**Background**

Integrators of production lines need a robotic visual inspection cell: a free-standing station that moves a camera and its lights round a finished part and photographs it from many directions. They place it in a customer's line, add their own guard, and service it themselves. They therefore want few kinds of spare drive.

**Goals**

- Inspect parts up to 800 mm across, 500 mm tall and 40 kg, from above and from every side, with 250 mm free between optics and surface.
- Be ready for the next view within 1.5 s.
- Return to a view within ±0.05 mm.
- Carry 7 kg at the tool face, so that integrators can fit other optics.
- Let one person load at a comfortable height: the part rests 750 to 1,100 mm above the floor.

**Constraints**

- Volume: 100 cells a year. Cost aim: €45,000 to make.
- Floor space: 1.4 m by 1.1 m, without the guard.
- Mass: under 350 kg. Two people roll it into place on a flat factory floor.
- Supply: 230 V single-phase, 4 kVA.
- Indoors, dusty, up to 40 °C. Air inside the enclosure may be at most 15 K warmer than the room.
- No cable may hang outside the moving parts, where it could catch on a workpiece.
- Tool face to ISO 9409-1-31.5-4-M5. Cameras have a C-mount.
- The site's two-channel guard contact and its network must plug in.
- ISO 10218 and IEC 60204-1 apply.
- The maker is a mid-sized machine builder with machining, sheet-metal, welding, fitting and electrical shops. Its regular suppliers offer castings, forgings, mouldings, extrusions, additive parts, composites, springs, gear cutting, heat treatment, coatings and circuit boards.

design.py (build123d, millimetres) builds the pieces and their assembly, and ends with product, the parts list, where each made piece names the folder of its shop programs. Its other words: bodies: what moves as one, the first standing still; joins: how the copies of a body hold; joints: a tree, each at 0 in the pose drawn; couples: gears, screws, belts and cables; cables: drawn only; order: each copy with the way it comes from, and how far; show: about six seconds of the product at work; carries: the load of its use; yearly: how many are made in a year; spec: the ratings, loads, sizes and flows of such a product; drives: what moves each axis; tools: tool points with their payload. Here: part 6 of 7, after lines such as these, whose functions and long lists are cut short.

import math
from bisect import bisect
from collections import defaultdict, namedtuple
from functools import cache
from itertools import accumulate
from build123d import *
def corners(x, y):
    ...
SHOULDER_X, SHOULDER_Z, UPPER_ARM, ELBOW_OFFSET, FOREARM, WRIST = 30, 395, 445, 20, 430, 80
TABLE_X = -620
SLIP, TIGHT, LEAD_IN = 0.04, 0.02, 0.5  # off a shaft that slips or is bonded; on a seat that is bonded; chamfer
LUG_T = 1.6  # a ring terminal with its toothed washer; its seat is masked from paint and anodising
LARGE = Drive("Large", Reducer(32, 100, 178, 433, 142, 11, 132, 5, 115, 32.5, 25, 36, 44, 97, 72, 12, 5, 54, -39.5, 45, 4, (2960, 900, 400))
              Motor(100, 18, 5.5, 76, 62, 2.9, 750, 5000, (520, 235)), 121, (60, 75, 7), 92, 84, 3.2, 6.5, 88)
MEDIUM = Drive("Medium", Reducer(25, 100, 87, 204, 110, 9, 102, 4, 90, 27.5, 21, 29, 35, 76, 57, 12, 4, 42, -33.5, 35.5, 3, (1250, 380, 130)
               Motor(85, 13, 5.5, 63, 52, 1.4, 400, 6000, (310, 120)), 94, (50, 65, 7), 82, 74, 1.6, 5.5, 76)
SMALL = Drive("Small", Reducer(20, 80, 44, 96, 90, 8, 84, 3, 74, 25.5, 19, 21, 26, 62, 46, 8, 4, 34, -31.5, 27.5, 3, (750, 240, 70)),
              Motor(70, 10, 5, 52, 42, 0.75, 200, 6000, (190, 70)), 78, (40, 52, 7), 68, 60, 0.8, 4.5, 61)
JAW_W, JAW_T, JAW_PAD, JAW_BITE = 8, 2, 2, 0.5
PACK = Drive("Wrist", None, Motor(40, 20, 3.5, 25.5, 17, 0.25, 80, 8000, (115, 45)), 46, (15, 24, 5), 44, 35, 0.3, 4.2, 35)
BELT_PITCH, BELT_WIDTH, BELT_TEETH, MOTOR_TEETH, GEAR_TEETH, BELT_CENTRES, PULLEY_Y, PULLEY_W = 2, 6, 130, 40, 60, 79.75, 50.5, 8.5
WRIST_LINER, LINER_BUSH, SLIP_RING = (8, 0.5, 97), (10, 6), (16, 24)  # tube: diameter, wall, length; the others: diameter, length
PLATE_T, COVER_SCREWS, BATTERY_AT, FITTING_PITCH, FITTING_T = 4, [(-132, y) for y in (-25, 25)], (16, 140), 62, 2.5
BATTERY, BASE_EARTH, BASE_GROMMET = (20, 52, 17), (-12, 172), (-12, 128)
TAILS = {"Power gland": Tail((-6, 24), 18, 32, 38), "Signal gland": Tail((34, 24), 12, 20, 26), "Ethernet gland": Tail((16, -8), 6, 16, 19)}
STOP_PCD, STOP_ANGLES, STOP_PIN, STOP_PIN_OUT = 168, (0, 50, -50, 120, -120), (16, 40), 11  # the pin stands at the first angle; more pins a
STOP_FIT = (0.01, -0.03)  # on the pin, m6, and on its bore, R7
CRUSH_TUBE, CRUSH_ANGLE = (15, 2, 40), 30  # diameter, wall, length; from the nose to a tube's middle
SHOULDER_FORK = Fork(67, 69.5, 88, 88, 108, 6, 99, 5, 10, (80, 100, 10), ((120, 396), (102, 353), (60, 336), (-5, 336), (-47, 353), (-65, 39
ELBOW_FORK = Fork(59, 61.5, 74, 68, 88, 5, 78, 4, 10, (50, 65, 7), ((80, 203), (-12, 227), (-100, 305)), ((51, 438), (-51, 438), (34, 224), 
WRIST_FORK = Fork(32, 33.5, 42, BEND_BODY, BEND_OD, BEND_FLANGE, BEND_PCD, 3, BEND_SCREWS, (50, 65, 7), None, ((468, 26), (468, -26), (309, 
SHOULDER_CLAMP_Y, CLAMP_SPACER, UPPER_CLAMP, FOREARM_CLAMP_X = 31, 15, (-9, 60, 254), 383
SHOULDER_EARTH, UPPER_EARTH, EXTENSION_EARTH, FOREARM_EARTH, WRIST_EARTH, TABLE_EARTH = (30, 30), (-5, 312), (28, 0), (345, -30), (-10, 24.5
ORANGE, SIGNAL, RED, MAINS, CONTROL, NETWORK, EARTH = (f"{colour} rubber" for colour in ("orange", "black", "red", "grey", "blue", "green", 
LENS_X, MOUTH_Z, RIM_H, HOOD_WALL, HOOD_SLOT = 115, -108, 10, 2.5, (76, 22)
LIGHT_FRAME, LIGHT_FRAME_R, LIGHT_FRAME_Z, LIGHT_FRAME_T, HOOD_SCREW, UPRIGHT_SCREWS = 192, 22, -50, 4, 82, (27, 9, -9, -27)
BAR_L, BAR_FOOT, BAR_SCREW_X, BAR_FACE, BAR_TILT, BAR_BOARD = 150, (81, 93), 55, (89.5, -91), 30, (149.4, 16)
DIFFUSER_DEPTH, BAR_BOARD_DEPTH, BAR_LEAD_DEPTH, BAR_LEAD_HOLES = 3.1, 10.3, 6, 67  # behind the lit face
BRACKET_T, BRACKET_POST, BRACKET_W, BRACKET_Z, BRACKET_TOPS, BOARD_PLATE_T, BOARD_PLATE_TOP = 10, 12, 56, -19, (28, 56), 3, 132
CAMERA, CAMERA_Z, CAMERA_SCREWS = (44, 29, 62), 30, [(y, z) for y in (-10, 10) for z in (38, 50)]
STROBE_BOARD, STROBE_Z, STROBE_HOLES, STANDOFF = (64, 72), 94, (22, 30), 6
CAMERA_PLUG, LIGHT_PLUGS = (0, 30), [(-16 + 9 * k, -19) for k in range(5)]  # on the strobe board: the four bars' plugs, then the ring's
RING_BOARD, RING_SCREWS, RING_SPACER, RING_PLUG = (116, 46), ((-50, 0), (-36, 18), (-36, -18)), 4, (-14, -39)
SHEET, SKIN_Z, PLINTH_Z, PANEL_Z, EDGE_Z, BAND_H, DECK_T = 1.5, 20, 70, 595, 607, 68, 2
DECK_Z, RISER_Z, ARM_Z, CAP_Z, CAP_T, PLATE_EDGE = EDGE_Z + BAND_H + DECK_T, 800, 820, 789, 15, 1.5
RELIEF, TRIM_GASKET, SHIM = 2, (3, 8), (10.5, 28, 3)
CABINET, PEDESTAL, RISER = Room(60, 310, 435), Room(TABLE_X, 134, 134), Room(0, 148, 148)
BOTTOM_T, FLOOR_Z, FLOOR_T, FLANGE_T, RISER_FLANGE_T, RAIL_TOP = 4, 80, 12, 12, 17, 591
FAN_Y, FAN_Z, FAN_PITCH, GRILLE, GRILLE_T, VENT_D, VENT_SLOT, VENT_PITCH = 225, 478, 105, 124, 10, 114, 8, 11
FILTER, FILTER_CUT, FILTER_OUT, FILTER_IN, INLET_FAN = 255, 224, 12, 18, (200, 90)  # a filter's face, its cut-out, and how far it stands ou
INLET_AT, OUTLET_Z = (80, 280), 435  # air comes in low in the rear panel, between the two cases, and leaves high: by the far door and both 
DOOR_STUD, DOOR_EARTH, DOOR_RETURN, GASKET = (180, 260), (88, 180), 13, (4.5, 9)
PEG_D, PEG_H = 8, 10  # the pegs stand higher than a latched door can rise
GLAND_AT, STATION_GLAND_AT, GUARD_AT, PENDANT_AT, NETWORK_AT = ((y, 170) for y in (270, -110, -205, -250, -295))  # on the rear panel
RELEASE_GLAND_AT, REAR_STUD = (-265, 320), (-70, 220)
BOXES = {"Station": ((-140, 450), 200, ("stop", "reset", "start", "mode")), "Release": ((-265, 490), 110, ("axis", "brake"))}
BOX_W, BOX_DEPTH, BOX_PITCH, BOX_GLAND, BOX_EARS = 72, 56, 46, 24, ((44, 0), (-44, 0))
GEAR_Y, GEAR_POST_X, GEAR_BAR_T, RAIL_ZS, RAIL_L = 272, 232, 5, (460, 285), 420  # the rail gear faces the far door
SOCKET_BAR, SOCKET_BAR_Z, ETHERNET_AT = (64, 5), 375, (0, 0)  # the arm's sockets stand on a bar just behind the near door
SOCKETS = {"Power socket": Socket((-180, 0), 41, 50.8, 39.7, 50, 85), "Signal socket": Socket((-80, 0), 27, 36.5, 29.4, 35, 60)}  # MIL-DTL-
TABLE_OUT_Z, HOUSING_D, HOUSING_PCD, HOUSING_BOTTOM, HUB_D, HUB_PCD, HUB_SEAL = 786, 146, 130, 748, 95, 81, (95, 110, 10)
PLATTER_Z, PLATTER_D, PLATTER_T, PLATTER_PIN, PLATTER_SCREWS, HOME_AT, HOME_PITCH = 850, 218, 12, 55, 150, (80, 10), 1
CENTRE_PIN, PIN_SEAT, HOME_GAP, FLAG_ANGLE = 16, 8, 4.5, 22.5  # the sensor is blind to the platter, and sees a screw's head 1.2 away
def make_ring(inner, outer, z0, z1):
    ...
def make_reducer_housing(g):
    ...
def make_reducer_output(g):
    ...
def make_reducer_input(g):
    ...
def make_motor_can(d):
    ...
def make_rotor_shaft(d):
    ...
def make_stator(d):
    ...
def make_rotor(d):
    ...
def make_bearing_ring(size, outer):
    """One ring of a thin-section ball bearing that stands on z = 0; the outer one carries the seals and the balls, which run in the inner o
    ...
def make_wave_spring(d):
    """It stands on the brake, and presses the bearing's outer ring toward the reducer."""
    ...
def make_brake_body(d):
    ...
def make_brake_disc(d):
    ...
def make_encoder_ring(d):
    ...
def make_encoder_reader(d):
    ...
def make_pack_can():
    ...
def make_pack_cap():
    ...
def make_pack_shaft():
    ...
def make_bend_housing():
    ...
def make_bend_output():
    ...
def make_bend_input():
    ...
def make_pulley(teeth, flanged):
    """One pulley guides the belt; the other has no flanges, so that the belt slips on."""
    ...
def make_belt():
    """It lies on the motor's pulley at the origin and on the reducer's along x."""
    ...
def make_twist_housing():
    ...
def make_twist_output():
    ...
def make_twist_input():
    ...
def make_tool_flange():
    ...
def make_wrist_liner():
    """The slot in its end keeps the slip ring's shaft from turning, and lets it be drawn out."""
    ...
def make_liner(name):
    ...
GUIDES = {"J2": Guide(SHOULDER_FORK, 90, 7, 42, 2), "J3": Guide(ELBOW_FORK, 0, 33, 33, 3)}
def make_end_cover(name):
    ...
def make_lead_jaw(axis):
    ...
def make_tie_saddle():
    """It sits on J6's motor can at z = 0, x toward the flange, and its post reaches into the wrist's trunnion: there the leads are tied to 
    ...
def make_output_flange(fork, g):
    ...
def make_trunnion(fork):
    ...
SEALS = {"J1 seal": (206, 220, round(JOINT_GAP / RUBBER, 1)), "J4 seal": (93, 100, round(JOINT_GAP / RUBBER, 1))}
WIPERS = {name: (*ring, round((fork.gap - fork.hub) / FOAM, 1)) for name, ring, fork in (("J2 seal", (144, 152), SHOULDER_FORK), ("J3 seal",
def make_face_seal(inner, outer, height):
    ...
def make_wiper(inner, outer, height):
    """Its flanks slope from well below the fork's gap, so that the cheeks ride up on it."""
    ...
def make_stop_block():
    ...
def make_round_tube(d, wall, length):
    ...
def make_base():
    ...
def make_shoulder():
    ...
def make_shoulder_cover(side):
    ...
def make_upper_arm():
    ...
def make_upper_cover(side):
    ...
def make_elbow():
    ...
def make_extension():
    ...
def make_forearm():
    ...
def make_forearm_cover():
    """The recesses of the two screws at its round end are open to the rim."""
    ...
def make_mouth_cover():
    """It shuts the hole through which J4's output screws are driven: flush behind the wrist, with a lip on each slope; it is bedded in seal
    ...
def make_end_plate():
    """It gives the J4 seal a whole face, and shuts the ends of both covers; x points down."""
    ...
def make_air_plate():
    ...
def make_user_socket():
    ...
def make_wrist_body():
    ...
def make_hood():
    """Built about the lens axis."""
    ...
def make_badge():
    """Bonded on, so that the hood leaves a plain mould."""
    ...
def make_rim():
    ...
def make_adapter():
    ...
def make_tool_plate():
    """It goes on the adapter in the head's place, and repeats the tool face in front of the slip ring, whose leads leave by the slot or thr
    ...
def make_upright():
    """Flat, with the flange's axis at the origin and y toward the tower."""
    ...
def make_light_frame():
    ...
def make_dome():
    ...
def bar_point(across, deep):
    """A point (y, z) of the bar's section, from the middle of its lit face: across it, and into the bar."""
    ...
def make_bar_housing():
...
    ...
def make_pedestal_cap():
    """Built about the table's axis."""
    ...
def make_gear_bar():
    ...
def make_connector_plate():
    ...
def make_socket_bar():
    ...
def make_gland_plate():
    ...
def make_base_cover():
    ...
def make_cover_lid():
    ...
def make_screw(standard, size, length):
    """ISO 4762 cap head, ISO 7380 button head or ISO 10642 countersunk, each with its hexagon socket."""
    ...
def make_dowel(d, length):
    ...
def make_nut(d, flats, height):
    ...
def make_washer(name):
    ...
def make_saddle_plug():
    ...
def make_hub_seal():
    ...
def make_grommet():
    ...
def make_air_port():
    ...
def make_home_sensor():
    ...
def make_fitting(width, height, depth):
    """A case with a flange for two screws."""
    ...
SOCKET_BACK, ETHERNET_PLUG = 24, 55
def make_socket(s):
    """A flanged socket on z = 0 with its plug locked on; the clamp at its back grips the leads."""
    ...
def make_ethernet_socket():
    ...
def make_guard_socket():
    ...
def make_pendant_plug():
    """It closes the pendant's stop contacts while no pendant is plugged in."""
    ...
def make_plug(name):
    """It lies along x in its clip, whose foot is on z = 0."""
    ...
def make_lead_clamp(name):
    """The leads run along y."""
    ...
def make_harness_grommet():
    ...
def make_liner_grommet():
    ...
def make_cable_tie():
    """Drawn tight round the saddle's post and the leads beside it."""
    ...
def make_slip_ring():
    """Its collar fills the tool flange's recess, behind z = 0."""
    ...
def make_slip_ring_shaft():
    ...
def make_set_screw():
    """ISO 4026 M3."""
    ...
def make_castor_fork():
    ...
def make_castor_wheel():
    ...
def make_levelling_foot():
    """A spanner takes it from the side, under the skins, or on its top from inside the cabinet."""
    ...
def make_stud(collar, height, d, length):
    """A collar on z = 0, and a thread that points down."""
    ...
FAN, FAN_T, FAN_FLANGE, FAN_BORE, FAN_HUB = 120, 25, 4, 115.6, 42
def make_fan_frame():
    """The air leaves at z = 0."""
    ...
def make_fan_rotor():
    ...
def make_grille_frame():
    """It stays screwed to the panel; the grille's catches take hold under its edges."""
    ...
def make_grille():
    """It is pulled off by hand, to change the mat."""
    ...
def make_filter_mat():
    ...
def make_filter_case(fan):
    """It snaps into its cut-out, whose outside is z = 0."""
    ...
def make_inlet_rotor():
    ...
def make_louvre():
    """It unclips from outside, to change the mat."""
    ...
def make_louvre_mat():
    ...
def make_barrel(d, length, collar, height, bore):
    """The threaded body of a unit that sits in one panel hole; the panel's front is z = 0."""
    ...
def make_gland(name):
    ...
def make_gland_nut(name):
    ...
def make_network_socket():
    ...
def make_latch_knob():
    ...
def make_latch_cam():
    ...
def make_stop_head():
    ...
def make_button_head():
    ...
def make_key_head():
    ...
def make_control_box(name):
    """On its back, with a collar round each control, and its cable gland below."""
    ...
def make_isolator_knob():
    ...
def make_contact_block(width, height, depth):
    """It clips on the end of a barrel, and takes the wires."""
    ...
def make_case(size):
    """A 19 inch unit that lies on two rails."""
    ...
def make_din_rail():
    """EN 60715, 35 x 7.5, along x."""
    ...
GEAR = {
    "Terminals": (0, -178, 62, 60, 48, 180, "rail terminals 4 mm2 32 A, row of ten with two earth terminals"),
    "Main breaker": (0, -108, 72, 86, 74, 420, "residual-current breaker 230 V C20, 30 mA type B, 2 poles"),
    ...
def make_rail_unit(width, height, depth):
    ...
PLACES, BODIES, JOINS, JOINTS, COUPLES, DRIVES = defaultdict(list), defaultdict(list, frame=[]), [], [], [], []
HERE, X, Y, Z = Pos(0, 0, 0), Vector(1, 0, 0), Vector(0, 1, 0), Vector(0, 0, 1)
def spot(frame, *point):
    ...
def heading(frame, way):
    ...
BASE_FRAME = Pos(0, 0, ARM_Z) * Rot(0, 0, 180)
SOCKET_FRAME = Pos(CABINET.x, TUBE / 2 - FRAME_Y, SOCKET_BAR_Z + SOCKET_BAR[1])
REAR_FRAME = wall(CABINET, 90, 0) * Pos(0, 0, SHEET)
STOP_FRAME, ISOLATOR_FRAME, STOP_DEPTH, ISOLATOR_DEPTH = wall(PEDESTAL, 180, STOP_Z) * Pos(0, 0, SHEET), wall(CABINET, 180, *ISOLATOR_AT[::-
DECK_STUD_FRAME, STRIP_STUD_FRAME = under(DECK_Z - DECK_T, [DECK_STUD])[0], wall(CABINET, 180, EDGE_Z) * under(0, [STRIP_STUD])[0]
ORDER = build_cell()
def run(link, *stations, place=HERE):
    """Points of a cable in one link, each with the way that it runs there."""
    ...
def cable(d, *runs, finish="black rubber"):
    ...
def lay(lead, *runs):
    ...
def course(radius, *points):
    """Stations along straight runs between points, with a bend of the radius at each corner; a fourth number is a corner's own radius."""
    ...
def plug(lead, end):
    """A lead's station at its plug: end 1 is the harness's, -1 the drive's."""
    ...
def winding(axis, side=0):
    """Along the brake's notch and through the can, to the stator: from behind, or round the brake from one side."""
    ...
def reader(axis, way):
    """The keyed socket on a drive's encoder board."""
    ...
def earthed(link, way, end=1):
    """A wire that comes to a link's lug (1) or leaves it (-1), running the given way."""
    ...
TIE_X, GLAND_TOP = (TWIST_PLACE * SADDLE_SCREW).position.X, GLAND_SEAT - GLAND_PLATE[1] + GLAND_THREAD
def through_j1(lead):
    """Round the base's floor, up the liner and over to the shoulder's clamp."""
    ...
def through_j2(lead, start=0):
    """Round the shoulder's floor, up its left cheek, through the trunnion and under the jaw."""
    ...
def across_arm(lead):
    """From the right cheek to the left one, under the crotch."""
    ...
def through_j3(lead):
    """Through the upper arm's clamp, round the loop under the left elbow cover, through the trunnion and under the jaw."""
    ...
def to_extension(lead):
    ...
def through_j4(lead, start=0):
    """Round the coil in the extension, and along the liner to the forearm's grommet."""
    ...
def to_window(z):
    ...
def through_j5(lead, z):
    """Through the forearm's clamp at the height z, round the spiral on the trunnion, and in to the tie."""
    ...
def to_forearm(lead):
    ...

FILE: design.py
lay("J5 motor", plug("J5 motor", -1), run("forearm", ((351, -20, -26), (-1, -0.2, 0)), ((337, -25, -11), (0, -0.2, 1)), ((348, -28, 8), (1, 0, 0.8))), winding("J5"))
lay("J5 encoder", to_forearm("J5 encoder"), run("forearm", ((318, -10, 0), (0.5, -1, 0))), reader("J5", (1, 0, 0.3)))
for lead, end, z in (("J6 motor", "J6 motor", 12), ("J6 encoder", "J6 encoder", 4), ("24 V", "head", -2), ("Ethernet", "head", -9)):
    lay(lead, to_forearm(lead), to_window(z), plug(end, 1))
lay("J6 motor", plug("J6 motor", -1), through_j5("J6 motor", 12), run("wrist", ((-7, -24, -11.5), (-0.8, 0.6, -0.8)), ((-23.5, -16.5, -16), (-1, 0.6, 0)), ((-31, -2.5, -14.5), (0.1, 1, 0))), winding("J6"))
lay("J6 encoder", plug("J6 encoder", -1), through_j5("J6 encoder", 2), run("wrist", ((0, -24, -14), (-0.1, 0.7, -0.7)), ((-13.5, -15, -23), (-1, 0.3, 0)), ((-26, -13.5, -9.5), (-0.2, -0.4, 1))), reader("J6", (0, 1, 1)))
cable(4, plug("head", -1), through_j5("head", -9), run("wrist", ((-9, -22.5, 12.5), (-1, 0.5, 0.5)), ((-27.5, -20, 13), (-0.9, 0.2, -0.4)), ((-35.5, -8.5, 4.5), (0.2, 0.9, -0.5)), ((-24, 0, 0), X), ((WRIST - 14, 0, 0), X)),
      finish=NETWORK)  # the slip ring's tail stands still in the liner
cable(4, run("head", ((SLIP_RING[1], -2, 0), X), ((42, -2, 0), X), ((70, -2, 25), Z), ((73, 0, 125), Z), ((89, 0, 146), X), ((LENS_X - 10, 0, CAMERA_Z + CAMERA[2] + 12), -Z)), finish=NETWORK)
cable(2.5, run("head", ((SLIP_RING[1], 3, 0), X), ((42, 3, 0), X), ((69, 12, 25), Z), ((70, 26, 68), Z), ((77, 26, 78), X)), finish=RED)
GROMMET_Y, GROMMET_Z = -BASE_GROMMET[0], BASE_GROMMET[1]
# A twin lead, plus and minus, runs from the battery to the encoder leads, where they leave the signal tail.
cable(2.5, run("base", ((-128, BATTERY[0] / 2 - BATTERY_AT[0], GROMMET_Z), Y), *(((x, GROMMET_Y - 1.4, GROMMET_Z), X) for x in (-120, -105)),
               ((-70, 6, 90), (0.6, 0, -1)), ((-30, 8, 52), (0.2, 0.3, -1)), ((-10, 46, 28), X), ((TAILS["Signal gland"].at[0], TAILS["Signal gland"].at[1] + 5, GLAND_TOP), -Z)), finish=RED)
lay("earth", earthed("base", -Z, -1), run("base", ((-130, GROMMET_Y + 0.8, 138), -Z), *(((x, GROMMET_Y + 0.8, GROMMET_Z), X) for x in (-120, -105)), ((-74, -2, 92), (0.3, -0.3, -1)), ((-20, -14, 62), (1, 0, -0.3))),
    through_j1("earth"), run("shoulder", ((9, -36, 244.5), -Y), ((26, -50, 248), X), ((45, -32, 244), (0.2, 1, -0.3)), ((50, 14, 230), (0, 1, -0.3))), earthed("shoulder", (-1, 0.2, -0.5)))
lay("earth", earthed("shoulder", (-0.6, -1, 0.8), -1), run("shoulder", ((12, -18, 244.5), -Y), ((12, -35, 244.5), -Y)), through_j2("earth", 2),
    run("upper arm", *course(60, (-20, -46, 150), (-20, -46, 180), (-20, -75, 255), (-19, -75, 298))), earthed("upper arm", X))
lay("earth", earthed("upper arm", X, -1), run("upper arm", *course(60, (9, -75, 298), (1, -75, 255), (1, -46, 180), (1, -46, 150))), across_arm("earth"), through_j3("earth"), to_extension("earth"),
    run("elbow", ((148, 18, ELBOW_OFFSET + 16), (0, 1, 0.3))), earthed("elbow", (-1, -0.4, -1)))
lay("earth", earthed("elbow", (0.8, 0.2, -1), -1), through_j4("earth", 7), to_window(-16), run("forearm", ((331, -44, -20), (0.7, -0.4, -1))), earthed("forearm", (1, 0.1, -0.5)))
lay("earth", earthed("forearm", (1, -0.2, 0.2), -1), through_j5("earth", -13), run("wrist", ((-6.5, -23, 18.5), (0.2, 0.8, 1)), ((-2, 4, 26.5), Y)), earthed("wrist", (-0.5, 1, -0.1)))


# In the head, from the strobe board.
ABOUT_LENS, BOARD_X = Pos(LENS_X, 0, 0), BRACKET_X[1] - LENS_X - STANDOFF - 6.5
*LIGHT_ENDS, CAMERA_END = ((BOARD_X, -x, STROBE_Z + y) for x, y in (*LIGHT_PLUGS, CAMERA_PLUG))
RING_LEAD_Z = BRACKET_Z - RING_SPACER - 2.8
cable(3, run("head", (CAMERA_END, (0, -0.6, 1)), ((-18, -8, 146), X), ((11, 0, CAMERA_Z + CAMERA[2] + 12), -Z), place=ABOUT_LENS))  # the camera's supply, strobe and serial line
for k, (x, y) in enumerate(corners(1, 1)):
    past = [((BOARD_X, 27 * y, 60), (0, y, -0.7)), ((-22, 36 * y, 50), X), ((30, 38 * y, 15), (0.6, 0.2 * y, -1))] if x > 0 else [((-39, 34 * y, 25), -Z)]
    cable(2, run("head", (LIGHT_ENDS[k], (-0.2, 0.4 * y, -1)), *past, ((54 * x, 54 * y, -20), (x, y, -1.5)), ((BAR_LEAD_HOLES * x, BAR_LEAD_HOLES * y, LIGHT_FRAME_Z + 6), -Z), ((BAR_LEAD_HOLES * x, BAR_LEAD_HOLES * y, LIGHT_FRAME_Z - 2), -Z), place=ABOUT_LENS),
          run("head", ((84, 84, -76), (0.3, 1, -1)), ((BAR_L / 2 + 2, *bar_point(0, BAR_LEAD_DEPTH)), -X), place=ABOUT_LENS * Rot(0, 0, 90 * k)))
# The ring's lead turns round the rim of its board, and passes between two LEDs to the plug on the lit face.
cable(2, run("head", (LIGHT_ENDS[-1], (-0.7, 0, -1)), ((-44, -19, 45), -Z), ((-42, 5, 4), (0, 1, -0.4)), ((-35, 42, -7), (0, 1, -0.4)), ((-35, 57, -18), -Z), ((-27, 51, RING_LEAD_Z), (1, -0.5, 0)),
             ((RING_PLUG[0], -RING_PLUG[1], RING_LEAD_Z), -Y), place=ABOUT_LENS))


def terminal(name, side, leaving, across=0, depth=22):
    """The top (1) or bottom (-1) terminals of a unit on the rails."""
    rail, x, _, height, *_ = GEAR[name]
    way = Y * side * (1 if leaving else -1)
    stations = [((x + across, RAIL_ZS[rail] + side * (height / 2 + out), depth), way) for out in (0, 4)]
    return run("gear", *stations[::1 if leaving else -1])


def bridge(a, b, side, d, finish, leave=0, enter=0, rise=22, depth=22):
    """A loop between two units on one rail, over their tops or under their bottoms."""
    (rail, x0, _, h0, *_), (_, x1, _, h1, *_) = GEAR[a], GEAR[b]
    top = (((x0 + leave + x1 + enter) / 2, RAIL_ZS[rail] + side * (max(h0, h1) / 2 + rise), depth), X if x1 > x0 else -X)
    cable(d, terminal(a, side, True, leave, depth), run("gear", top), terminal(b, side, False, enter, depth), finish=finish)


def inward(name, side, across=0, depth=22, out=21):
    """From a unit's terminals, past its rail into the cabinet."""
    rail, x, _, height, *_ = GEAR[name]
    return run("gear", *course(out, *((x + across, RAIL_ZS[rail] + side * (height / 2 + off), deep) for off, deep in ((0, depth), (out, depth), (out, -60)))))


def loose(*stations):
    return run("frame", *stations)


def lug(k, way):
    """The end of a wire at one of the floor plate's earth screws."""
    return loose((Vector(*EARTHS[k], FLOOR_Z + FLOOR_T + 3) - 6 * way, way))


def top_lug(k, way):
    """The start of a wire at one of the top plate's earth screws."""
    return loose((Vector(*TOP_EARTHS[k], EDGE_Z + 3) + 6 * way, way))


def box_lead(name, at, *stations):
    """Out through a gland in the rear panel, and up into a control box."""
    (y, z), height, _ = BOXES[name]
    return run("frame", ((*at, -12), Z), ((*at, 30), Z), *stations, ((y, z - height / 2 - BOX_GLAND, BOX_DEPTH / 2), Y), place=REAR_FRAME)


REAR_X, CONTROLLER_TOP, COMPUTER_TOP = REAR_FRAME.position.X, FLOOR_Z + FLOOR_T + 8 + CONTROLLER[2], FLOOR_Z + FLOOR_T + 8 + COMPUTER[2]
cable(11, loose(((REAR_X + 75, 120, 5.5), Y), ((REAR_X + 75, GLAND_AT[0], 110), Z), ((REAR_X + 30, *GLAND_AT), -X), ((REAR_X - 12, *GLAND_AT), -X), ((REAR_X - 47, GLAND_AT[0], 215), Z), ((REAR_X - 47, GLAND_AT[0], 470), Z),
                ((236, 305, PANEL_Z), Z)), run("frame", ((-12, 0, -ISOLATOR_DEPTH), Z), place=ISOLATOR_FRAME))
cable(9, run("frame", ((12, 0, -ISOLATOR_DEPTH), -Z), place=ISOLATOR_FRAME), loose(((208, 305, PANEL_Z), -Z)), terminal("Terminals", 1, False, -20), finish=MAINS)
for a, b, side, leave in (("Terminals", "Main breaker", 1, 20), ("Terminals", "Control breaker", 1, 8), ("Main breaker", "Mains filter", -1, 0), ("Mains filter", "First contactor", 1, 0), ("First contactor", "Second contactor", -1, 0)):
    bridge(a, b, side, 6, MAINS, leave, rise=22 + leave / 2)
for a, b, d, across, finish in (("Control breaker", "Power supply", 6, 15, MAINS), ("Second contactor", "Table driver", 6, -12, MAINS), ("Safety relay", "Table driver", 4, 12, CONTROL)):
    cable(d, terminal(a, -1, True, across / 2), terminal(b, 1, False, across), finish=finish)
cable(6, terminal("Safety relay", -1, True, 0, 76), run("gear", ((115, 382, 76), -X)), terminal("Guard relay", 1, False, 12, 76), finish=CONTROL)
for name in ("First contactor", "Second contactor"):
    bridge("Safety relay", name, 1, 3, CONTROL, 7, 14, depth=40)
bridge("Power supply", "Fuse block", -1, 6, CONTROL, enter=-24, rise=26)
bridge("Fuse block", "Network switch", 1, 4, CONTROL, 12, -8, 16)
bridge("Fuse block", "Release buffer", -1, 4, CONTROL, 22, -12, 40, 36)
bridge("Fuse block", "Guard relay", -1, 4, CONTROL, 6, -16, 65, 36)
bridge("Network switch", "Table driver", -1, 5, NETWORK, depth=45)
bridge("Guard relay", "Table driver", -1, 4, CONTROL, 8, -12, depth=60)  # stop, and safe torque off
bridge("Release buffer", "Table driver", -1, 3, CONTROL, 12, -12, depth=68)  # to the table's brake
cable(4, terminal("Fuse block", 1, True), run("gear", ((-50, 385, 45), X), ((120, 385, 45), X)), terminal("Safety relay", -1, False, -6), finish=CONTROL)
cable(5, inward("Fuse block", 1, -12), loose(((-80, 110, 400), (-1, -0.6, 0)), ((-180, -130, 395), (-0.4, -1, 0)), ((FRONT_X + 22, -FAN_Y, FAN_Z - FAN / 2), Z)), finish=CONTROL)
cable(5, inward("Fuse block", 1, -24), loose(((240, 150, 395), (1, -0.8, 0.5)), ((REAR_X - 45, INLET_AT[0], INLET_AT[1] + INLET_FAN[0] / 2), -Z)), finish=CONTROL)
cable(4, terminal("Fuse block", 1, True, 20), run("gear", ((-35, 378, 60), X), ((100, 392, 60), X)), terminal("Table driver", 1, False, 0, 60), finish=CONTROL)  # for its logic and the table's brake
cable(5, run("frame", ((0, -14, 5 - STOP_DEPTH), -Y), place=STOP_FRAME), loose(((BEAM_X - 30, 112, 505), (1, 0, -0.3)), ((BEAM_X + 1.7, 101.7, 500), (1, -1.2, 0)), ((-480, 64, 495), X), ((-220, 64, 495), X), ((-94, 220, 545), Y)),
      terminal("Safety relay", 1, False, -6), finish=CONTROL)
cable(7, inward("Safety relay", 1, out=35), loose(((150, 90, 535), (1, -0.7, 0)), ((305, STATION_GLAND_AT[0], 420), -Z), ((315, STATION_GLAND_AT[0], 215), -Z)),
      box_lead("Station", STATION_GLAND_AT, ((-120, 215, 62), (-0.2, 1, 0))), finish=CONTROL)
for at, across in ((GUARD_AT, -12), (PENDANT_AT, 0)):
    cable(5, inward("Guard relay", 1, across), loose(((170 - across, -60, 400), (1, -1.3, 0)), ((315, at[0], 290), -Z), ((320, at[0], 205), -Z), ((REAR_X - 10, *at), X)), finish=CONTROL)
cable(5, loose(((REAR_X - 10, *PENDANT_AT), -X), ((300, -190, 185), Y), ((285, -30, 215), (-0.3, 1, 0.2)), ((220, 30, CONTROLLER_TOP), -Z)), finish=NETWORK)  # the pendant's supply and data
cable(7, inward("Release buffer", 1, -8), loose(((170, -110, 345), (0.7, -1, 0))), box_lead("Release", RELEASE_GLAND_AT, ((RELEASE_GLAND_AT[0], 350, 60), Y)), finish=CONTROL)
cable(5, inward("Release buffer", 1, 8), loose(((-90, -30, 345), (-0.2, -1, -0.1)), ((-102, -300, 325), -Y)), run("frame", ((SOCKETS["Power socket"].at[0] + 14, 0, -SOCKET_BACK), Z), place=SOCKET_FRAME), finish=CONTROL)  # to the arm's brakes
cable(4, inward("Terminals", -1, -24), loose(((300, 200, 330), -Z), ((315, 195, 170), -Z), ((305, 180, 110), (0.2, 0, -1))), lug(0, X), finish=EARTH)
cable(4, loose(((REAR_X - 3.5, REAR_STUD[0], REAR_STUD[1] - 6), -Z), ((338, REAR_STUD[0] + 30, 140), -Z)), lug(1, -Y), finish=EARTH)
cable(4, top_lug(0, -X), loose(((262, 190, EDGE_Z + 8), Y), ((270, 210, 570), -Z), ((325, 250, 480), -Z), ((330, 250, 130), -Z)), lug(2, -Y), finish=EARTH)
cable(4, top_lug(1, Y), loose(((10, 260, 630), (-0.3, 1, 0)), ((70, 320, 640), X), ((105, 262, 662), (0.6, -1, 0.3))), run("frame", ((-6, 0, 3), X), place=DECK_STUD_FRAME), finish=EARTH)  # slack, so that the deck can be lifted
cable(4, top_lug(2, X), run("frame", ((6, 0, 3), -X), place=STRIP_STUD_FRAME), finish=EARTH)
cable(4, earthed("base", (0, 1, -1), -1), loose(((122, -24, ARM_Z + 110), -Z), ((113, -15, ARM_Z + 25), -Z), ((113, -15, RISER_Z), -Z), ((119, -15, DECK_Z), -Z), ((119, -15, 560), -Z), ((252, 70, 330), -Z), ((256, 100, 140), -Z)), lug(3, X), finish=EARTH)
for k, door in enumerate(DOOR_FRAMES):  # with a loop, so that the door can be stood aside
    across, up = DOOR_STUD
    strap = run("frame", ((SHEET + 3, across, up - 6), -Z), ((25, across - 90, 130), -Y), ((40, across - 230, 200), Z), ((50, across - 130, 250), Y), ((55, across, 130), -Z), place=door)
    cable(4, strap, lug(5 + k, Vector(heading(door, X))), finish=EARTH)
for name, side, across, y, d, finish in (("Second contactor", 1, -10, 110, 9, MAINS), ("Safety relay", -1, 0, 130, 5, CONTROL), ("Guard relay", -1, 0, 170, 6, CONTROL), ("Fuse block", -1, 12, 170, 5, CONTROL),
                                         ("Fuse block", -1, -12, 170, 5, RED), ("Network switch", -1, 8, 170, 5, NETWORK)):  # the red one keeps the controller's logic up
    cable(d, inward(name, side, across, out=3 * d), loose(((CABINET.x - GEAR[name][1] - across, y, CONTROLLER_TOP), -Z)), finish=finish)
for name, side, across, d, finish in (("Control breaker", -1, -8, 7, MAINS), ("Network switch", 1, 2, 5, NETWORK)):
    cable(d, inward(name, side, across), loose(((CABINET.x - GEAR[name][1] - across, -80, COMPUTER_TOP), -Z)), finish=finish)
cable(5, inward("Network switch", 1, 10), loose(((190, -60, 310), (0.5, -1, 0)), ((290, -280, 250), -Z), ((REAR_X - 30, *NETWORK_AT), X)), finish=NETWORK)
for tail, (at, length), high, end, finish in zip(TAILS.values(), (*((s.at, s.length) for s in SOCKETS.values()), (ETHERNET_AT, ETHERNET_PLUG)), (530, 490, 465),
                                                 ((50, CONTROLLER_TOP), (30, CONTROLLER_TOP), (-250, COMPUTER_TOP)), (ORANGE, SIGNAL, NETWORK)):
    (x0, y0, z0), (x, y, z), r = spot(BASE_FRAME, *tail.at, GLAND_TOP), spot(SOCKET_FRAME, *at, 0), 3.5 * tail.d  # down the riser to its socket, and from there to its case
    cable(tail.d, loose(*course(r, (x0, y0, z0), (x0, y0, high), (x, y, high), (x, y, z + length))), finish=finish)
    cable(tail.d, loose(*course(r, (x, y, z - SOCKET_BACK), (x, y, z - SOCKET_BACK - r), (x + 40, end[0], z - SOCKET_BACK - r), (x + 40, *end))), finish=finish)


def to_pedestal(y, z, x):
    """Through the link and the column's hole, and up the column at x from its axis."""
    return loose(((-140, 90 + y, 440 + z), (-1, -1.2, 0.4)), ((-230, y, COLUMN_HOLE_Z + z), -X), ((BEAM_X - 6, y, COLUMN_HOLE_Z + z), -X), ((TABLE_X + x, y, 570), Z))


cable(5, inward("Table driver", 1, -5), to_pedestal(-5, 0, 20), winding("table"), finish=ORANGE)
cable(4, inward("Table driver", 1, 0), to_pedestal(0, -5, -30), reader("table", Z), finish=SIGNAL)
cable(4, inward("Table driver", 1, 5), to_pedestal(0, 5, 70), loose(((TABLE_X + HOME_AT[0], HOME_AT[1], PLATTER_Z - HOME_GAP - 70), Z)), finish=CONTROL)
cable(4, loose(((EARTHS[4][0] - 6, EARTHS[4][1], FLOOR_Z + FLOOR_T + 3), -X), ((256, 50, 160), Z), ((150, 100, 330), -X)), to_pedestal(5, 0, -64),
      loose(((TABLE_X + TABLE_EARTH[0], 22, HOUSING_BOTTOM - 25), Z), ((TABLE_X + TABLE_EARTH[0], 4, HOUSING_BOTTOM - 2), -Y)), finish=EARTH)


def copies(name, piece):
    return [place * piece for place in PLACES[name]]


if __name__ == "__main__":
    assembly = Compound(children=[
        *copies("Bottom plate", make_bottom_plate()),  # Bottom plate

        *copies("Upright", make_tube(*TUBES["Upright"])),  # Upright
        *copies("Upright pad", make_upright_pad()),  # Upright pad
        *copies("Column foot", make_tube(*TUBES["Column foot"])),  # Column foot
        *copies("Bottom cross rail", make_tube(*TUBES["Bottom cross rail"])),  # Bottom cross rail
        *copies("Anchor bar", make_anchor_bar()),  # Anchor bar
        *copies("Bottom side rail", make_tube(*TUBES["Bottom side rail"])),  # Bottom side rail
        *copies("Floor plate", make_floor_plate()),  # Floor plate
        *copies("Rear rail", make_tube(*TUBES["Rear rail"])),  # Rear rail
        *copies("Top cross rail", make_tube(*TUBES["Top cross rail"])),  # Top cross rail
        *copies("Top side rail", make_tube(*TUBES["Top side rail"])),  # Top side rail
        *copies("Lower beam", make_tube(*TUBES["Lower beam"])),  # Lower beam
        *copies("Column plate", make_column_plate()),  # Column plate
        *copies("Column", make_tube(*TUBES["Column"])),  # Column
        *copies("Column flange", make_column_flange()),  # Column flange
        *copies("Upper beam", make_tube(*TUBES["Upper beam"])),  # Upper beam
        *copies("Gear post", make_tube(*TUBES["Gear post"])),  # Gear post
        *copies("Gear bar", make_gear_bar()),  # Gear bar
        *copies("Socket bar", make_socket_bar()),  # Socket bar
        *copies("Castor", make_castor_fork()),  # Castor
        *copies("Castor wheel", make_castor_wheel()),  # Castor wheel
        *copies("Levelling foot", make_levelling_foot()),  # Levelling foot
        *copies("Nut M12", make_nut(12, 18, 10.8)),  # Nut M12
        *copies("Arm controller", make_case(CONTROLLER)),  # Arm controller
        *copies("Vision computer", make_case(COMPUTER)),  # Vision computer
        *copies("Earth lug", make_ring(6.4, 12, 0, LUG_T)),  # Earth lug
        *copies("Mounting rail", make_din_rail()),  # Mounting rail
        *copies("Terminals", make_rail_unit(*GEAR["Terminals"][2:5])),  # Terminals
        *copies("Main breaker", make_rail_unit(*GEAR["Main breaker"][2:5])),  # Main breaker
        *copies("Control breaker", make_rail_unit(*GEAR["Control breaker"][2:5])),  # Control breaker
        *copies("Mains filter", make_rail_unit(*GEAR["Mains filter"][2:5])),  # Mains filter
        *copies("First contactor", make_rail_unit(*GEAR["First contactor"][2:5])),  # First contactor
        *copies("Second contactor", make_rail_unit(*GEAR["Second contactor"][2:5])),  # Second contactor
        *copies("Safety relay", make_rail_unit(*GEAR["Safety relay"][2:5])),  # Safety relay
        *copies("Power supply", make_rail_unit(*GEAR["Power supply"][2:5])),  # Power supply
        *copies("Fuse block", make_rail_unit(*GEAR["Fuse block"][2:5])),  # Fuse block
        *copies("Network switch", make_rail_unit(*GEAR["Network switch"][2:5])),  # Network switch
        *copies("Release buffer", make_rail_unit(*GEAR["Release buffer"][2:5])),  # Release buffer
        *copies("Guard relay", make_rail_unit(*GEAR["Guard relay"][2:5])),  # Guard relay
        *copies("Table driver", make_rail_unit(*GEAR["Table driver"][2:5])),  # Table driver
        *copies("Cabinet post", make_post("Cabinet post")),  # Cabinet post
        *copies("Pedestal post", make_post("Pedestal post")),  # Pedestal post
        *copies("Post cap", make_post_cap()),  # Post cap
        *copies("Front plinth", make_panel("Front plinth")),  # Front plinth
        *copies("Front panel", make_panel("Front panel")),  # Front panel
        *copies("Grille frame", make_grille_frame()),  # Grille frame
        *copies("Grille", make_grille()),  # Grille
        *copies("Filter mat", make_filter_mat()),  # Filter mat
        *copies("Fan", make_fan_frame()),  # Fan
        *copies("Fan rotor", make_fan_rotor()),  # Fan rotor
        *copies("Lock nut M4", make_nut(4, 7, 5)),  # Lock nut M4
        *copies("Far plinth", make_panel("Far plinth")),  # Far plinth
        *copies("Rear plinth", make_panel("Rear plinth")),  # Rear plinth
        *copies("Rear panel", make_panel("Rear panel")),  # Rear panel
        *copies("Inlet fan", make_filter_case(True)),  # Inlet fan
        *copies("Inlet fan rotor", make_inlet_rotor()),  # Inlet fan rotor
        *copies("Inlet mat", make_louvre_mat()),  # Inlet mat
        *copies("Inlet louvre", make_louvre()),  # Inlet louvre
        *copies("Mains gland", make_barrel(20, 10, 24, 28, 11)),  # Mains gland
        *copies("Mains gland nut", make_nut(20, 26, 6)),  # Mains gland nut
        *copies("Station gland", make_barrel(20, 10, 24, 28, 7)),  # Station gland
        *copies("Station gland nut", make_nut(20, 26, 6)),  # Station gland nut
        *copies("Guard socket", make_guard_socket()),  # Guard socket
        *copies("Guard socket nut", make_nut(16, 19, 4)),  # Guard socket nut
        *copies("Pendant socket", make_guard_socket()),  # Pendant socket
        *copies("Pendant socket nut", make_nut(16, 19, 4)),  # Pendant socket nut
        *copies("Pendant plug", make_pendant_plug()),  # Pendant plug
        *copies("Network socket", make_network_socket()),  # Network socket
        *copies("Network socket nut", make_nut(22, 27, 6)),  # Network socket nut
        *copies("Nut M6", make_nut(6, 10, 5.2)),  # Nut M6
        *copies("Station", make_control_box("Station")),  # Station
        *copies("Station stop head", make_stop_head()),  # Station stop head
        *copies("Station reset head", make_button_head()),  # Station reset head
        *copies("Station start head", make_button_head()),  # Station start head
        *copies("Station mode head", make_key_head()),  # Station mode head
        *copies("Release", make_control_box("Release")),  # Release
        *copies("Release axis head", make_key_head()),  # Release axis head
        *copies("Release brake head", make_button_head()),  # Release brake head
        *copies("Sill", make_sill()),  # Sill
        *copies("Door peg", make_stud(PEG_D, PEG_H, 5, 10)),  # Door peg
        *copies("Lock nut M5", make_nut(5, 8, 6.2)),  # Lock nut M5
        *copies("Door", make_door()),  # Door
        *copies("Far door", make_door(True)),  # Far door
        *copies("Outlet filter", make_filter_case(False)),  # Outlet filter
        *copies("Outlet mat", make_louvre_mat()),  # Outlet mat
        *copies("Outlet louvre", make_louvre()),  # Outlet louvre
        *copies("Earth stud", make_stud(7.5, STUD_COLLAR, 6, 12)),  # Earth stud
        *copies("Latch", make_barrel(20, 18, 28, 4, 12.1)),  # Latch
        *copies("Latch knob", make_latch_knob()),  # Latch knob
        *copies("Latch nut", make_nut(20, 27, 5)),  # Latch nut
        *copies("Latch cam", make_latch_cam()),  # Latch cam
        *copies("Pedestal plinth", make_panel("Pedestal plinth")),  # Pedestal plinth
        *copies("Pedestal panel", make_panel("Pedestal panel")),  # Pedestal panel
        *copies("Pedestal rear panel", make_panel("Pedestal rear panel")),  # Pedestal rear panel
        *copies("Far pedestal panel", make_panel("Far pedestal panel")),  # Far pedestal panel
        *copies("Stop button", make_barrel(22, 13, 29.5, 11, 18.2)),  # Stop button
        *copies("Stop button head", make_stop_head()),  # Stop button head
        *copies("Stop button nut", make_nut(22, 27, 6)),  # Stop button nut
        *copies("Stop button contacts", make_contact_block(28, 28, STOP_DEPTH)),  # Stop button contacts
        *copies("Green post", make_post("Green post")),  # Green post
        *copies("Collar strip", make_panel("Collar strip")),  # Collar strip
        *copies("Link plinth", make_link_plinth()),  # Link plinth
        *copies("Link spacer", make_spacer("Link spacer")),  # Link spacer
        *copies("Near link side", make_link_side(1)),  # Near link side
        *copies("Far link side", make_link_side(-1)),  # Far link side
        *copies("Link lid", make_link_lid()),  # Link lid
        *copies("Floor bracket", make_anchor()),  # Floor bracket
        *copies("Washer M8", make_ring(8.4, 16, 0, 1.6)),  # Washer M8
        *copies("Top plate", make_top_plate()),  # Top plate
        *copies("Riser core", make_tube(*TUBES["Riser core"])),  # Riser core
        *copies("Riser flange", make_riser_flange()),  # Riser flange
        *copies("Latch rail", make_latch_rail()),  # Latch rail
        *copies("Long rib", make_tube(*TUBES["Long rib"])),  # Long rib
        *copies("Cross rib", make_tube(*TUBES["Cross rib"])),  # Cross rib
        *copies("Switch plate", make_switch_plate()),  # Switch plate
        *copies("Deck post", make_deck_post()),  # Deck post
        *copies("Door gasket", make_strip(LATCH_RAIL[0], *GASKET[::-1])),  # Door gasket
        *copies("Short green strip", make_panel("Short green strip")),  # Short green strip
        *copies("Far green strip", make_panel("Far green strip")),  # Far green strip
        *copies("Long green strip", make_panel("Long green strip")),  # Long green strip
        *copies("Isolator", make_barrel(22, 13, 64, 6, 12.1)),  # Isolator
        *copies("Isolator knob", make_isolator_knob()),  # Isolator knob
        *copies("Isolator nut", make_nut(22, 27, 6)),  # Isolator nut
        *copies("Isolator contacts", make_contact_block(44, 54, ISOLATOR_DEPTH)),  # Isolator contacts
        *copies("Deck", make_deck()),  # Deck
        *copies("Riser post", make_post("Riser post")),  # Riser post
        *copies("Riser panel", make_panel("Riser panel")),  # Riser panel
        *copies("Riser spacer", make_spacer("Riser spacer")),  # Riser spacer
        *copies("Riser side panel", make_panel("Riser side panel")),  # Riser side panel
        *copies("Riser gasket", make_trim_gasket(RISER)),  # Riser gasket
        *copies("Arm plate", make_arm_plate()),  # Arm plate
        *copies("Table housing", make_table_housing()),  # Table housing
        *copies("Earth lug M4", make_ring(4.3, 8, 0, LUG_T)),  # Earth lug M4
        *copies("Medium reducer", make_reducer_housing(MEDIUM.gear)),  # Medium reducer
        *copies("Medium reducer output", make_reducer_output(MEDIUM.gear)),  # Medium reducer output
        *copies("Medium wave generator", make_reducer_input(MEDIUM.gear)),  # Medium wave generator
        *copies("Medium rotor shaft", make_rotor_shaft(MEDIUM)),  # Medium rotor shaft
        *copies("Medium rotor", make_rotor(MEDIUM)),  # Medium rotor
        *copies("Medium motor can", make_motor_can(MEDIUM)),  # Medium motor can
        *copies("Bearing 50 outer ring", make_bearing_ring(MEDIUM.bearing, True)),  # Bearing 50 outer ring
        *copies("Bearing 50 inner ring", make_bearing_ring(MEDIUM.bearing, False)),  # Bearing 50 inner ring
        *copies("Medium stator", make_stator(MEDIUM)),  # Medium stator
        *copies("Medium wave spring", make_wave_spring(MEDIUM)),  # Medium wave spring
        *copies("Medium brake", make_brake_body(MEDIUM)),  # Medium brake
        *copies("Medium brake disc", make_brake_disc(MEDIUM)),  # Medium brake disc
        *copies("Medium encoder ring", make_encoder_ring(MEDIUM)),  # Medium encoder ring
        *copies("Medium encoder", make_encoder_reader(MEDIUM)),  # Medium encoder
        *copies("Medium motor cover", make_end_cover("Medium motor cover")),  # Medium motor cover
        *copies("Hub", make_hub()),  # Hub
        *copies("Pedestal cap", make_pedestal_cap()),  # Pedestal cap
        *copies("Cap shim", make_ring(*SHIM[:2], 0, SHIM[2])),  # Cap shim
        *copies("Cap gasket", make_trim_gasket(PEDESTAL)),  # Cap gasket
        *copies("Hub seal", make_hub_seal()),  # Hub seal
        *copies("Home sensor", make_home_sensor()),  # Home sensor
        *copies("Home sensor nut", make_nut(12, 17, 4)),  # Home sensor nut
        *copies("Platter", make_platter()),  # Platter
        *copies("Fixture base", make_fixture_base()),  # Fixture base
        *copies("Fixture post", make_fixture_post()),  # Fixture post
        *copies("Fixture top", make_fixture_top()),  # Fixture top
        *copies("Nest", make_nest()),  # Nest
        *copies("Nest pin", make_stud(8, 8, 5, 18)),  # Nest pin
        *copies("Workpiece", make_workpiece()),  # Workpiece
        *copies("Workpiece socket", make_work_socket()),  # Workpiece socket
        *copies("Workpiece spigot", make_work_spigot()),  # Workpiece spigot
        *copies("Workpiece plug", make_work_plug()),  # Workpiece plug
        *copies("Base", make_base()),  # Base
        *copies("Large reducer", make_reducer_housing(LARGE.gear)),  # Large reducer
        *copies("Large reducer output", make_reducer_output(LARGE.gear)),  # Large reducer output
        *copies("Large wave generator", make_reducer_input(LARGE.gear)),  # Large wave generator
        *copies("Large rotor shaft", make_rotor_shaft(LARGE)),  # Large rotor shaft
        *copies("Large rotor", make_rotor(LARGE)),  # Large rotor
        *copies("Large motor can", make_motor_can(LARGE)),  # Large motor can
        *copies("Bearing 60 outer ring", make_bearing_ring(LARGE.bearing, True)),  # Bearing 60 outer ring
        *copies("Bearing 60 inner ring", make_bearing_ring(LARGE.bearing, False)),  # Bearing 60 inner ring
        *copies("Large stator", make_stator(LARGE)),  # Large stator
        *copies("Large wave spring", make_wave_spring(LARGE)),  # Large wave spring
        *copies("Large brake", make_brake_body(LARGE)),  # Large brake
        *copies("Large brake disc", make_brake_disc(LARGE)),  # Large brake disc
        *copies("Large encoder ring", make_encoder_ring(LARGE)),  # Large encoder ring
        *copies("Large encoder", make_encoder_reader(LARGE)),  # Large encoder
        *copies("J1 motor cover", make_end_cover("J1 motor cover")),  # J1 motor cover
        *copies("Large motor plug", make_plug("Large motor plug")),  # Large motor plug
        *copies("Stop block", make_stop_block()),  # Stop block
        *copies("Crush tube", make_round_tube(*CRUSH_TUBE)),  # Crush tube
        *copies("Stop pin", make_dowel(STOP_PIN[0] + STOP_FIT[0], STOP_PIN[1])),  # Stop pin
        *copies("J1 seal", make_face_seal(*SEALS["J1 seal"])),  # J1 seal
        *copies("Connector plate", make_connector_plate()),  # Connector plate
        *copies("Grommet", make_grommet()),  # Grommet
        *copies("Encoder battery", make_fitting(*BATTERY)),  # Encoder battery
        *copies("Gland plate", make_gland_plate()),  # Gland plate
        *copies("Power gland", make_gland("Power gland")),  # Power gland
        *copies("Power gland nut", make_gland_nut("Power gland")),  # Power gland nut
        *copies("Signal gland", make_gland("Signal gland")),  # Signal gland
        *copies("Signal gland nut", make_gland_nut("Signal gland")),  # Signal gland nut
        *copies("Ethernet gland", make_gland("Ethernet gland")),  # Ethernet gland
        *copies("Ethernet gland nut", make_gland_nut("Ethernet gland")),  # Ethernet gland nut
        *copies("Ethernet socket", make_ethernet_socket()),  # Ethernet socket
        *copies("Ethernet socket nut", make_nut(16, 19, 4)),  # Ethernet socket nut
        *copies("Power socket", make_socket(SOCKETS["Power socket"])),  # Power socket
        *copies("Signal socket", make_socket(SOCKETS["Signal socket"])),  # Signal socket
        *copies("Tool plate", make_tool_plate()),  # Tool plate
        *copies("Shoulder", make_shoulder()),  # Shoulder
        *copies("Base liner", make_liner("Base liner")),  # Base liner
        *copies("Hard washer", make_washer("Hard washer")),  # Hard washer
        *copies("Washer M5", make_washer("Washer M5")),  # Washer M5
        *copies("Clamp spacer", make_ring(4.3, 8, 0, CLAMP_SPACER)),  # Clamp spacer
        *copies("Saddle plug", make_saddle_plug()),  # Saddle plug
        *copies("Upper arm", make_upper_arm()),  # Upper arm
        *copies("J2 motor cover", make_end_cover("J2 motor cover")),  # J2 motor cover
        *copies("J3 motor cover", make_end_cover("J3 motor cover")),  # J3 motor cover
        *copies("Insert M3", make_ring(3, 4, -6, 0)),  # Insert M3
        *copies("J2 lead jaw", make_lead_jaw("J2")),  # J2 lead jaw
        *copies("J2 lead pad", make_strip(JAW_W, GUIDES["J2"].width, JAW_PAD)),  # J2 lead pad
        *copies("J3 lead jaw", make_lead_jaw("J3")),  # J3 lead jaw
        *copies("J3 lead pad", make_strip(JAW_W, GUIDES["J3"].width, JAW_PAD)),  # J3 lead pad
        *copies("Encoder plug", make_plug("Encoder plug")),  # Encoder plug
        *copies("Bearing 80 outer ring", make_bearing_ring(SHOULDER_FORK.bearing, True)),  # Bearing 80 outer ring
        *copies("Bearing 80 inner ring", make_bearing_ring(SHOULDER_FORK.bearing, False)),  # Bearing 80 inner ring
        *copies("J2 seal", make_wiper(*WIPERS["J2 seal"])),  # J2 seal
        *copies("Medium motor plug", make_plug("Medium motor plug")),  # Medium motor plug
        *copies("Small motor plug", make_plug("Small motor plug")),  # Small motor plug
        *copies("Shoulder output flange", make_output_flange(SHOULDER_FORK, LARGE.gear)),  # Shoulder output flange
        *copies("Shoulder trunnion", make_trunnion(SHOULDER_FORK)),  # Shoulder trunnion
        *copies("Lead clamp", make_lead_clamp("Lead clamp")),  # Lead clamp
        *copies("Left shoulder cover", make_shoulder_cover(1)),  # Left shoulder cover
        *copies("Right shoulder cover", make_shoulder_cover(-1)),  # Right shoulder cover
        *copies("Elbow", make_elbow()),  # Elbow
        *copies("Extension", make_extension()),  # Extension
        *copies("Harness grommet", make_harness_grommet()),  # Harness grommet
        *copies("Small reducer", make_reducer_housing(SMALL.gear)),  # Small reducer
        *copies("Small reducer output", make_reducer_output(SMALL.gear)),  # Small reducer output
        *copies("Small wave generator", make_reducer_input(SMALL.gear)),  # Small wave generator
        *copies("Small rotor shaft", make_rotor_shaft(SMALL)),  # Small rotor shaft
        *copies("Small rotor", make_rotor(SMALL)),  # Small rotor
        *copies("Small motor can", make_motor_can(SMALL)),  # Small motor can
        *copies("Bearing 40 outer ring", make_bearing_ring(SMALL.bearing, True)),  # Bearing 40 outer ring
        *copies("Bearing 40 inner ring", make_bearing_ring(SMALL.bearing, False)),  # Bearing 40 inner ring
        *copies("Small stator", make_stator(SMALL)),  # Small stator
        *copies("Small wave spring", make_wave_spring(SMALL)),  # Small wave spring
        *copies("Small brake", make_brake_body(SMALL)),  # Small brake
        *copies("Small brake disc", make_brake_disc(SMALL)),  # Small brake disc
        *copies("Small encoder ring", make_encoder_ring(SMALL)),  # Small encoder ring
        *copies("Small encoder", make_encoder_reader(SMALL)),  # Small encoder
        *copies("Small motor cover", make_end_cover("Small motor cover")),  # Small motor cover
        *copies("J4 seal", make_face_seal(*SEALS["J4 seal"])),  # J4 seal
        *copies("J3 seal", make_wiper(*WIPERS["J3 seal"])),  # J3 seal
        *copies("Elbow output flange", make_output_flange(ELBOW_FORK, MEDIUM.gear)),  # Elbow output flange
        *copies("Elbow trunnion", make_trunnion(ELBOW_FORK)),  # Elbow trunnion
        *copies("Left elbow cover", make_upper_cover(1)),  # Left elbow cover
        *copies("Right elbow cover", make_upper_cover(-1)),  # Right elbow cover
        *copies("Forearm", make_forearm()),  # Forearm
        *copies("Forearm end plate", make_end_plate()),  # Forearm end plate
        *copies("Forearm liner", make_liner("Forearm liner")),  # Forearm liner
        *copies("Washer M4", make_washer("Washer M4")),  # Washer M4
        *copies("Liner grommet", make_liner_grommet()),  # Liner grommet
        *copies("Mouth cover", make_mouth_cover()),  # Mouth cover
        *copies("Air plate", make_air_plate()),  # Air plate
        *copies("Air port", make_air_port()),  # Air port
        *copies("User socket", make_user_socket()),  # User socket
        *copies("Wrist body", make_wrist_body()),  # Wrist body
        *copies("Earth lug M3", make_ring(3.2, 6, 0, LUG_T)),  # Earth lug M3
        *copies("J5 reducer", make_bend_housing()),  # J5 reducer
        *copies("J5 reducer output", make_bend_output()),  # J5 reducer output
        *copies("J5 wave generator", make_bend_input()),  # J5 wave generator
        *copies("Wrist trunnion", make_trunnion(WRIST_FORK)),  # Wrist trunnion
        *copies("Wrist motor can", make_pack_can()),  # Wrist motor can
        *copies("Bearing 15 outer ring", make_bearing_ring(PACK.bearing, True)),  # Bearing 15 outer ring
        *copies("Bearing 15 inner ring", make_bearing_ring(PACK.bearing, False)),  # Bearing 15 inner ring
        *copies("Wrist stator", make_stator(PACK)),  # Wrist stator
        *copies("Wrist rotor shaft", make_pack_shaft()),  # Wrist rotor shaft
        *copies("Wrist rotor", make_rotor(PACK)),  # Wrist rotor
        *copies("Wrist motor cap", make_pack_cap()),  # Wrist motor cap
        *copies("Wrist brake", make_brake_body(PACK)),  # Wrist brake
        *copies("Wrist brake disc", make_brake_disc(PACK)),  # Wrist brake disc
        *copies("Wrist encoder ring", make_encoder_ring(PACK)),  # Wrist encoder ring
        *copies("Wrist encoder", make_encoder_reader(PACK)),  # Wrist encoder
        *copies("Wrist motor cover", make_end_cover("Wrist motor cover")),  # Wrist motor cover
        *copies("Washer M3", make_ring(3.2, 7, 0, 0.5)),  # Washer M3
        *copies("Motor pulley", make_pulley(MOTOR_TEETH, True)),  # Motor pulley
        *copies("Reducer pulley", make_pulley(GEAR_TEETH, False)),  # Reducer pulley
        *copies("Belt", make_belt()),  # Belt
        *copies("Wrist liner", make_wrist_liner()),  # Wrist liner
        *copies("Tie saddle", make_tie_saddle()),  # Tie saddle
        *copies("Cable tie", make_cable_tie()),  # Cable tie
        *copies("Set screw M3x6", make_set_screw()),  # Set screw M3x6
        *copies("J6 reducer", make_twist_housing()),  # J6 reducer
        *copies("J6 reducer output", make_twist_output()),  # J6 reducer output
        *copies("J6 wave generator", make_twist_input()),  # J6 wave generator
        *copies("Tool flange", make_tool_flange()),  # Tool flange
        *copies("Liner bush", make_ring(WRIST_LINER[0] + 0.15, LINER_BUSH[0] + SLIP, 0, LINER_BUSH[1])),  # Liner bush
        *copies("Slip ring", make_slip_ring()),  # Slip ring
        *copies("Slip ring shaft", make_slip_ring_shaft()),  # Slip ring shaft
        *copies("Head plug", make_plug("Head plug")),  # Head plug
        *copies("Wrist lead clamp", make_lead_clamp("Wrist lead clamp")),  # Wrist lead clamp
        *copies("Forearm cover", make_forearm_cover()),  # Forearm cover
        *copies("Washer M10", make_ring(10.5, 20, 0, 2)),  # Washer M10
        *copies("Base cover", make_base_cover()),  # Base cover
        *copies("Base cover lid", make_cover_lid()),  # Base cover lid
        *copies("Adapter", make_adapter()),  # Adapter
        *copies("Light frame", make_light_frame()),  # Light frame
        *copies("Head upright", make_upright()),  # Head upright
        *copies("Bar housing", make_bar_housing()),  # Bar housing
        *copies("Bar board", make_strip(*BAR_BOARD, 1.6)),  # Bar board
        *copies("Diffuser", make_strip(BAR_L - 1, BAR_BOARD[1], 2)),  # Diffuser
        *copies("Bar cap", make_bar_cap()),  # Bar cap
        *copies("Camera bracket", make_camera_bracket()),  # Camera bracket
        *copies("Board plate", make_board_plate()),  # Board plate
        *copies("Camera", make_camera()),  # Camera
        *copies("Board spacer 6", make_ring(3.2, 6, 0, STANDOFF)),  # Board spacer 6
        *copies("Strobe board", make_strobe_board()),  # Strobe board
        *copies("Board spacer 4", make_ring(3.2, 6, 0, RING_SPACER)),  # Board spacer 4
        *copies("Ring board", make_ring_board()),  # Ring board
        *copies("Lens", make_lens()),  # Lens
        *copies("Lens glass", make_lens_glass()),  # Lens glass
        *copies("Dome", make_dome()),  # Dome
        *copies("Hood", make_hood()),  # Hood
        *copies("Insert M4", make_ring(4, 5, -6, 0)),  # Insert M4
        *copies("Rim", make_rim()),  # Rim
        *copies("Badge", make_badge()),  # Badge
        *copies("Button screw M3x10", make_screw("ISO7380", 3, 10)),  # Button screw M3x10
        *copies("Button screw M3x12", make_screw("ISO7380", 3, 12)),  # Button screw M3x12
        *copies("Button screw M3x6", make_screw("ISO7380", 3, 6)),  # Button screw M3x6
        *copies("Button screw M3x8", make_screw("ISO7380", 3, 8)),  # Button screw M3x8
        *copies("Button screw M4x12", make_screw("ISO7380", 4, 12)),  # Button screw M4x12
        *copies("Button screw M4x45", make_screw("ISO7380", 4, 45)),  # Button screw M4x45
        *copies("Button screw M4x6", make_screw("ISO7380", 4, 6)),  # Button screw M4x6
        *copies("Button screw M4x8", make_screw("ISO7380", 4, 8)),  # Button screw M4x8
        *copies("Button screw M5x10", make_screw("ISO7380", 5, 10)),  # Button screw M5x10
        *copies("Button screw M5x16", make_screw("ISO7380", 5, 16)),  # Button screw M5x16
        *copies("Button screw M5x6", make_screw("ISO7380", 5, 6)),  # Button screw M5x6
        *copies("Button screw M5x8", make_screw("ISO7380", 5, 8)),  # Button screw M5x8
        *copies("Button screw M6x10", make_screw("ISO7380", 6, 10)),  # Button screw M6x10
        *copies("Button screw M6x12", make_screw("ISO7380", 6, 12)),  # Button screw M6x12
        *copies("Button screw M6x16", make_screw("ISO7380", 6, 16)),  # Button screw M6x16
        *copies("Cap screw M10x25", make_screw("ISO4762", 10, 25)),  # Cap screw M10x25
        *copies("Cap screw M10x30", make_screw("ISO4762", 10, 30)),  # Cap screw M10x30
        *copies("Cap screw M10x35", make_screw("ISO4762", 10, 35)),  # Cap screw M10x35
        *copies("Cap screw M2.5x6", make_screw("ISO4762", 2.5, 6)),  # Cap screw M2.5x6
        *copies("Cap screw M3x10", make_screw("ISO4762", 3, 10)),  # Cap screw M3x10
        *copies("Cap screw M3x12", make_screw("ISO4762", 3, 12)),  # Cap screw M3x12
        *copies("Cap screw M3x16", make_screw("ISO4762", 3, 16)),  # Cap screw M3x16
        *copies("Cap screw M3x20", make_screw("ISO4762", 3, 20)),  # Cap screw M3x20
        *copies("Cap screw M3x30", make_screw("ISO4762", 3, 30)),  # Cap screw M3x30
        *copies("Cap screw M3x5", make_screw("ISO4762", 3, 5)),  # Cap screw M3x5
        *copies("Cap screw M3x6", make_screw("ISO4762", 3, 6)),  # Cap screw M3x6
        *copies("Cap screw M3x8", make_screw("ISO4762", 3, 8)),  # Cap screw M3x8
        *copies("Cap screw M4x10", make_screw("ISO4762", 4, 10)),  # Cap screw M4x10
        *copies("Cap screw M4x12", make_screw("ISO4762", 4, 12)),  # Cap screw M4x12
        *copies("Cap screw M4x16", make_screw("ISO4762", 4, 16)),  # Cap screw M4x16
        *copies("Cap screw M4x20", make_screw("ISO4762", 4, 20)),  # Cap screw M4x20
        *copies("Cap screw M4x25", make_screw("ISO4762", 4, 25)),  # Cap screw M4x25
        *copies("Cap screw M4x30", make_screw("ISO4762", 4, 30)),  # Cap screw M4x30
        *copies("Cap screw M4x50", make_screw("ISO4762", 4, 50)),  # Cap screw M4x50
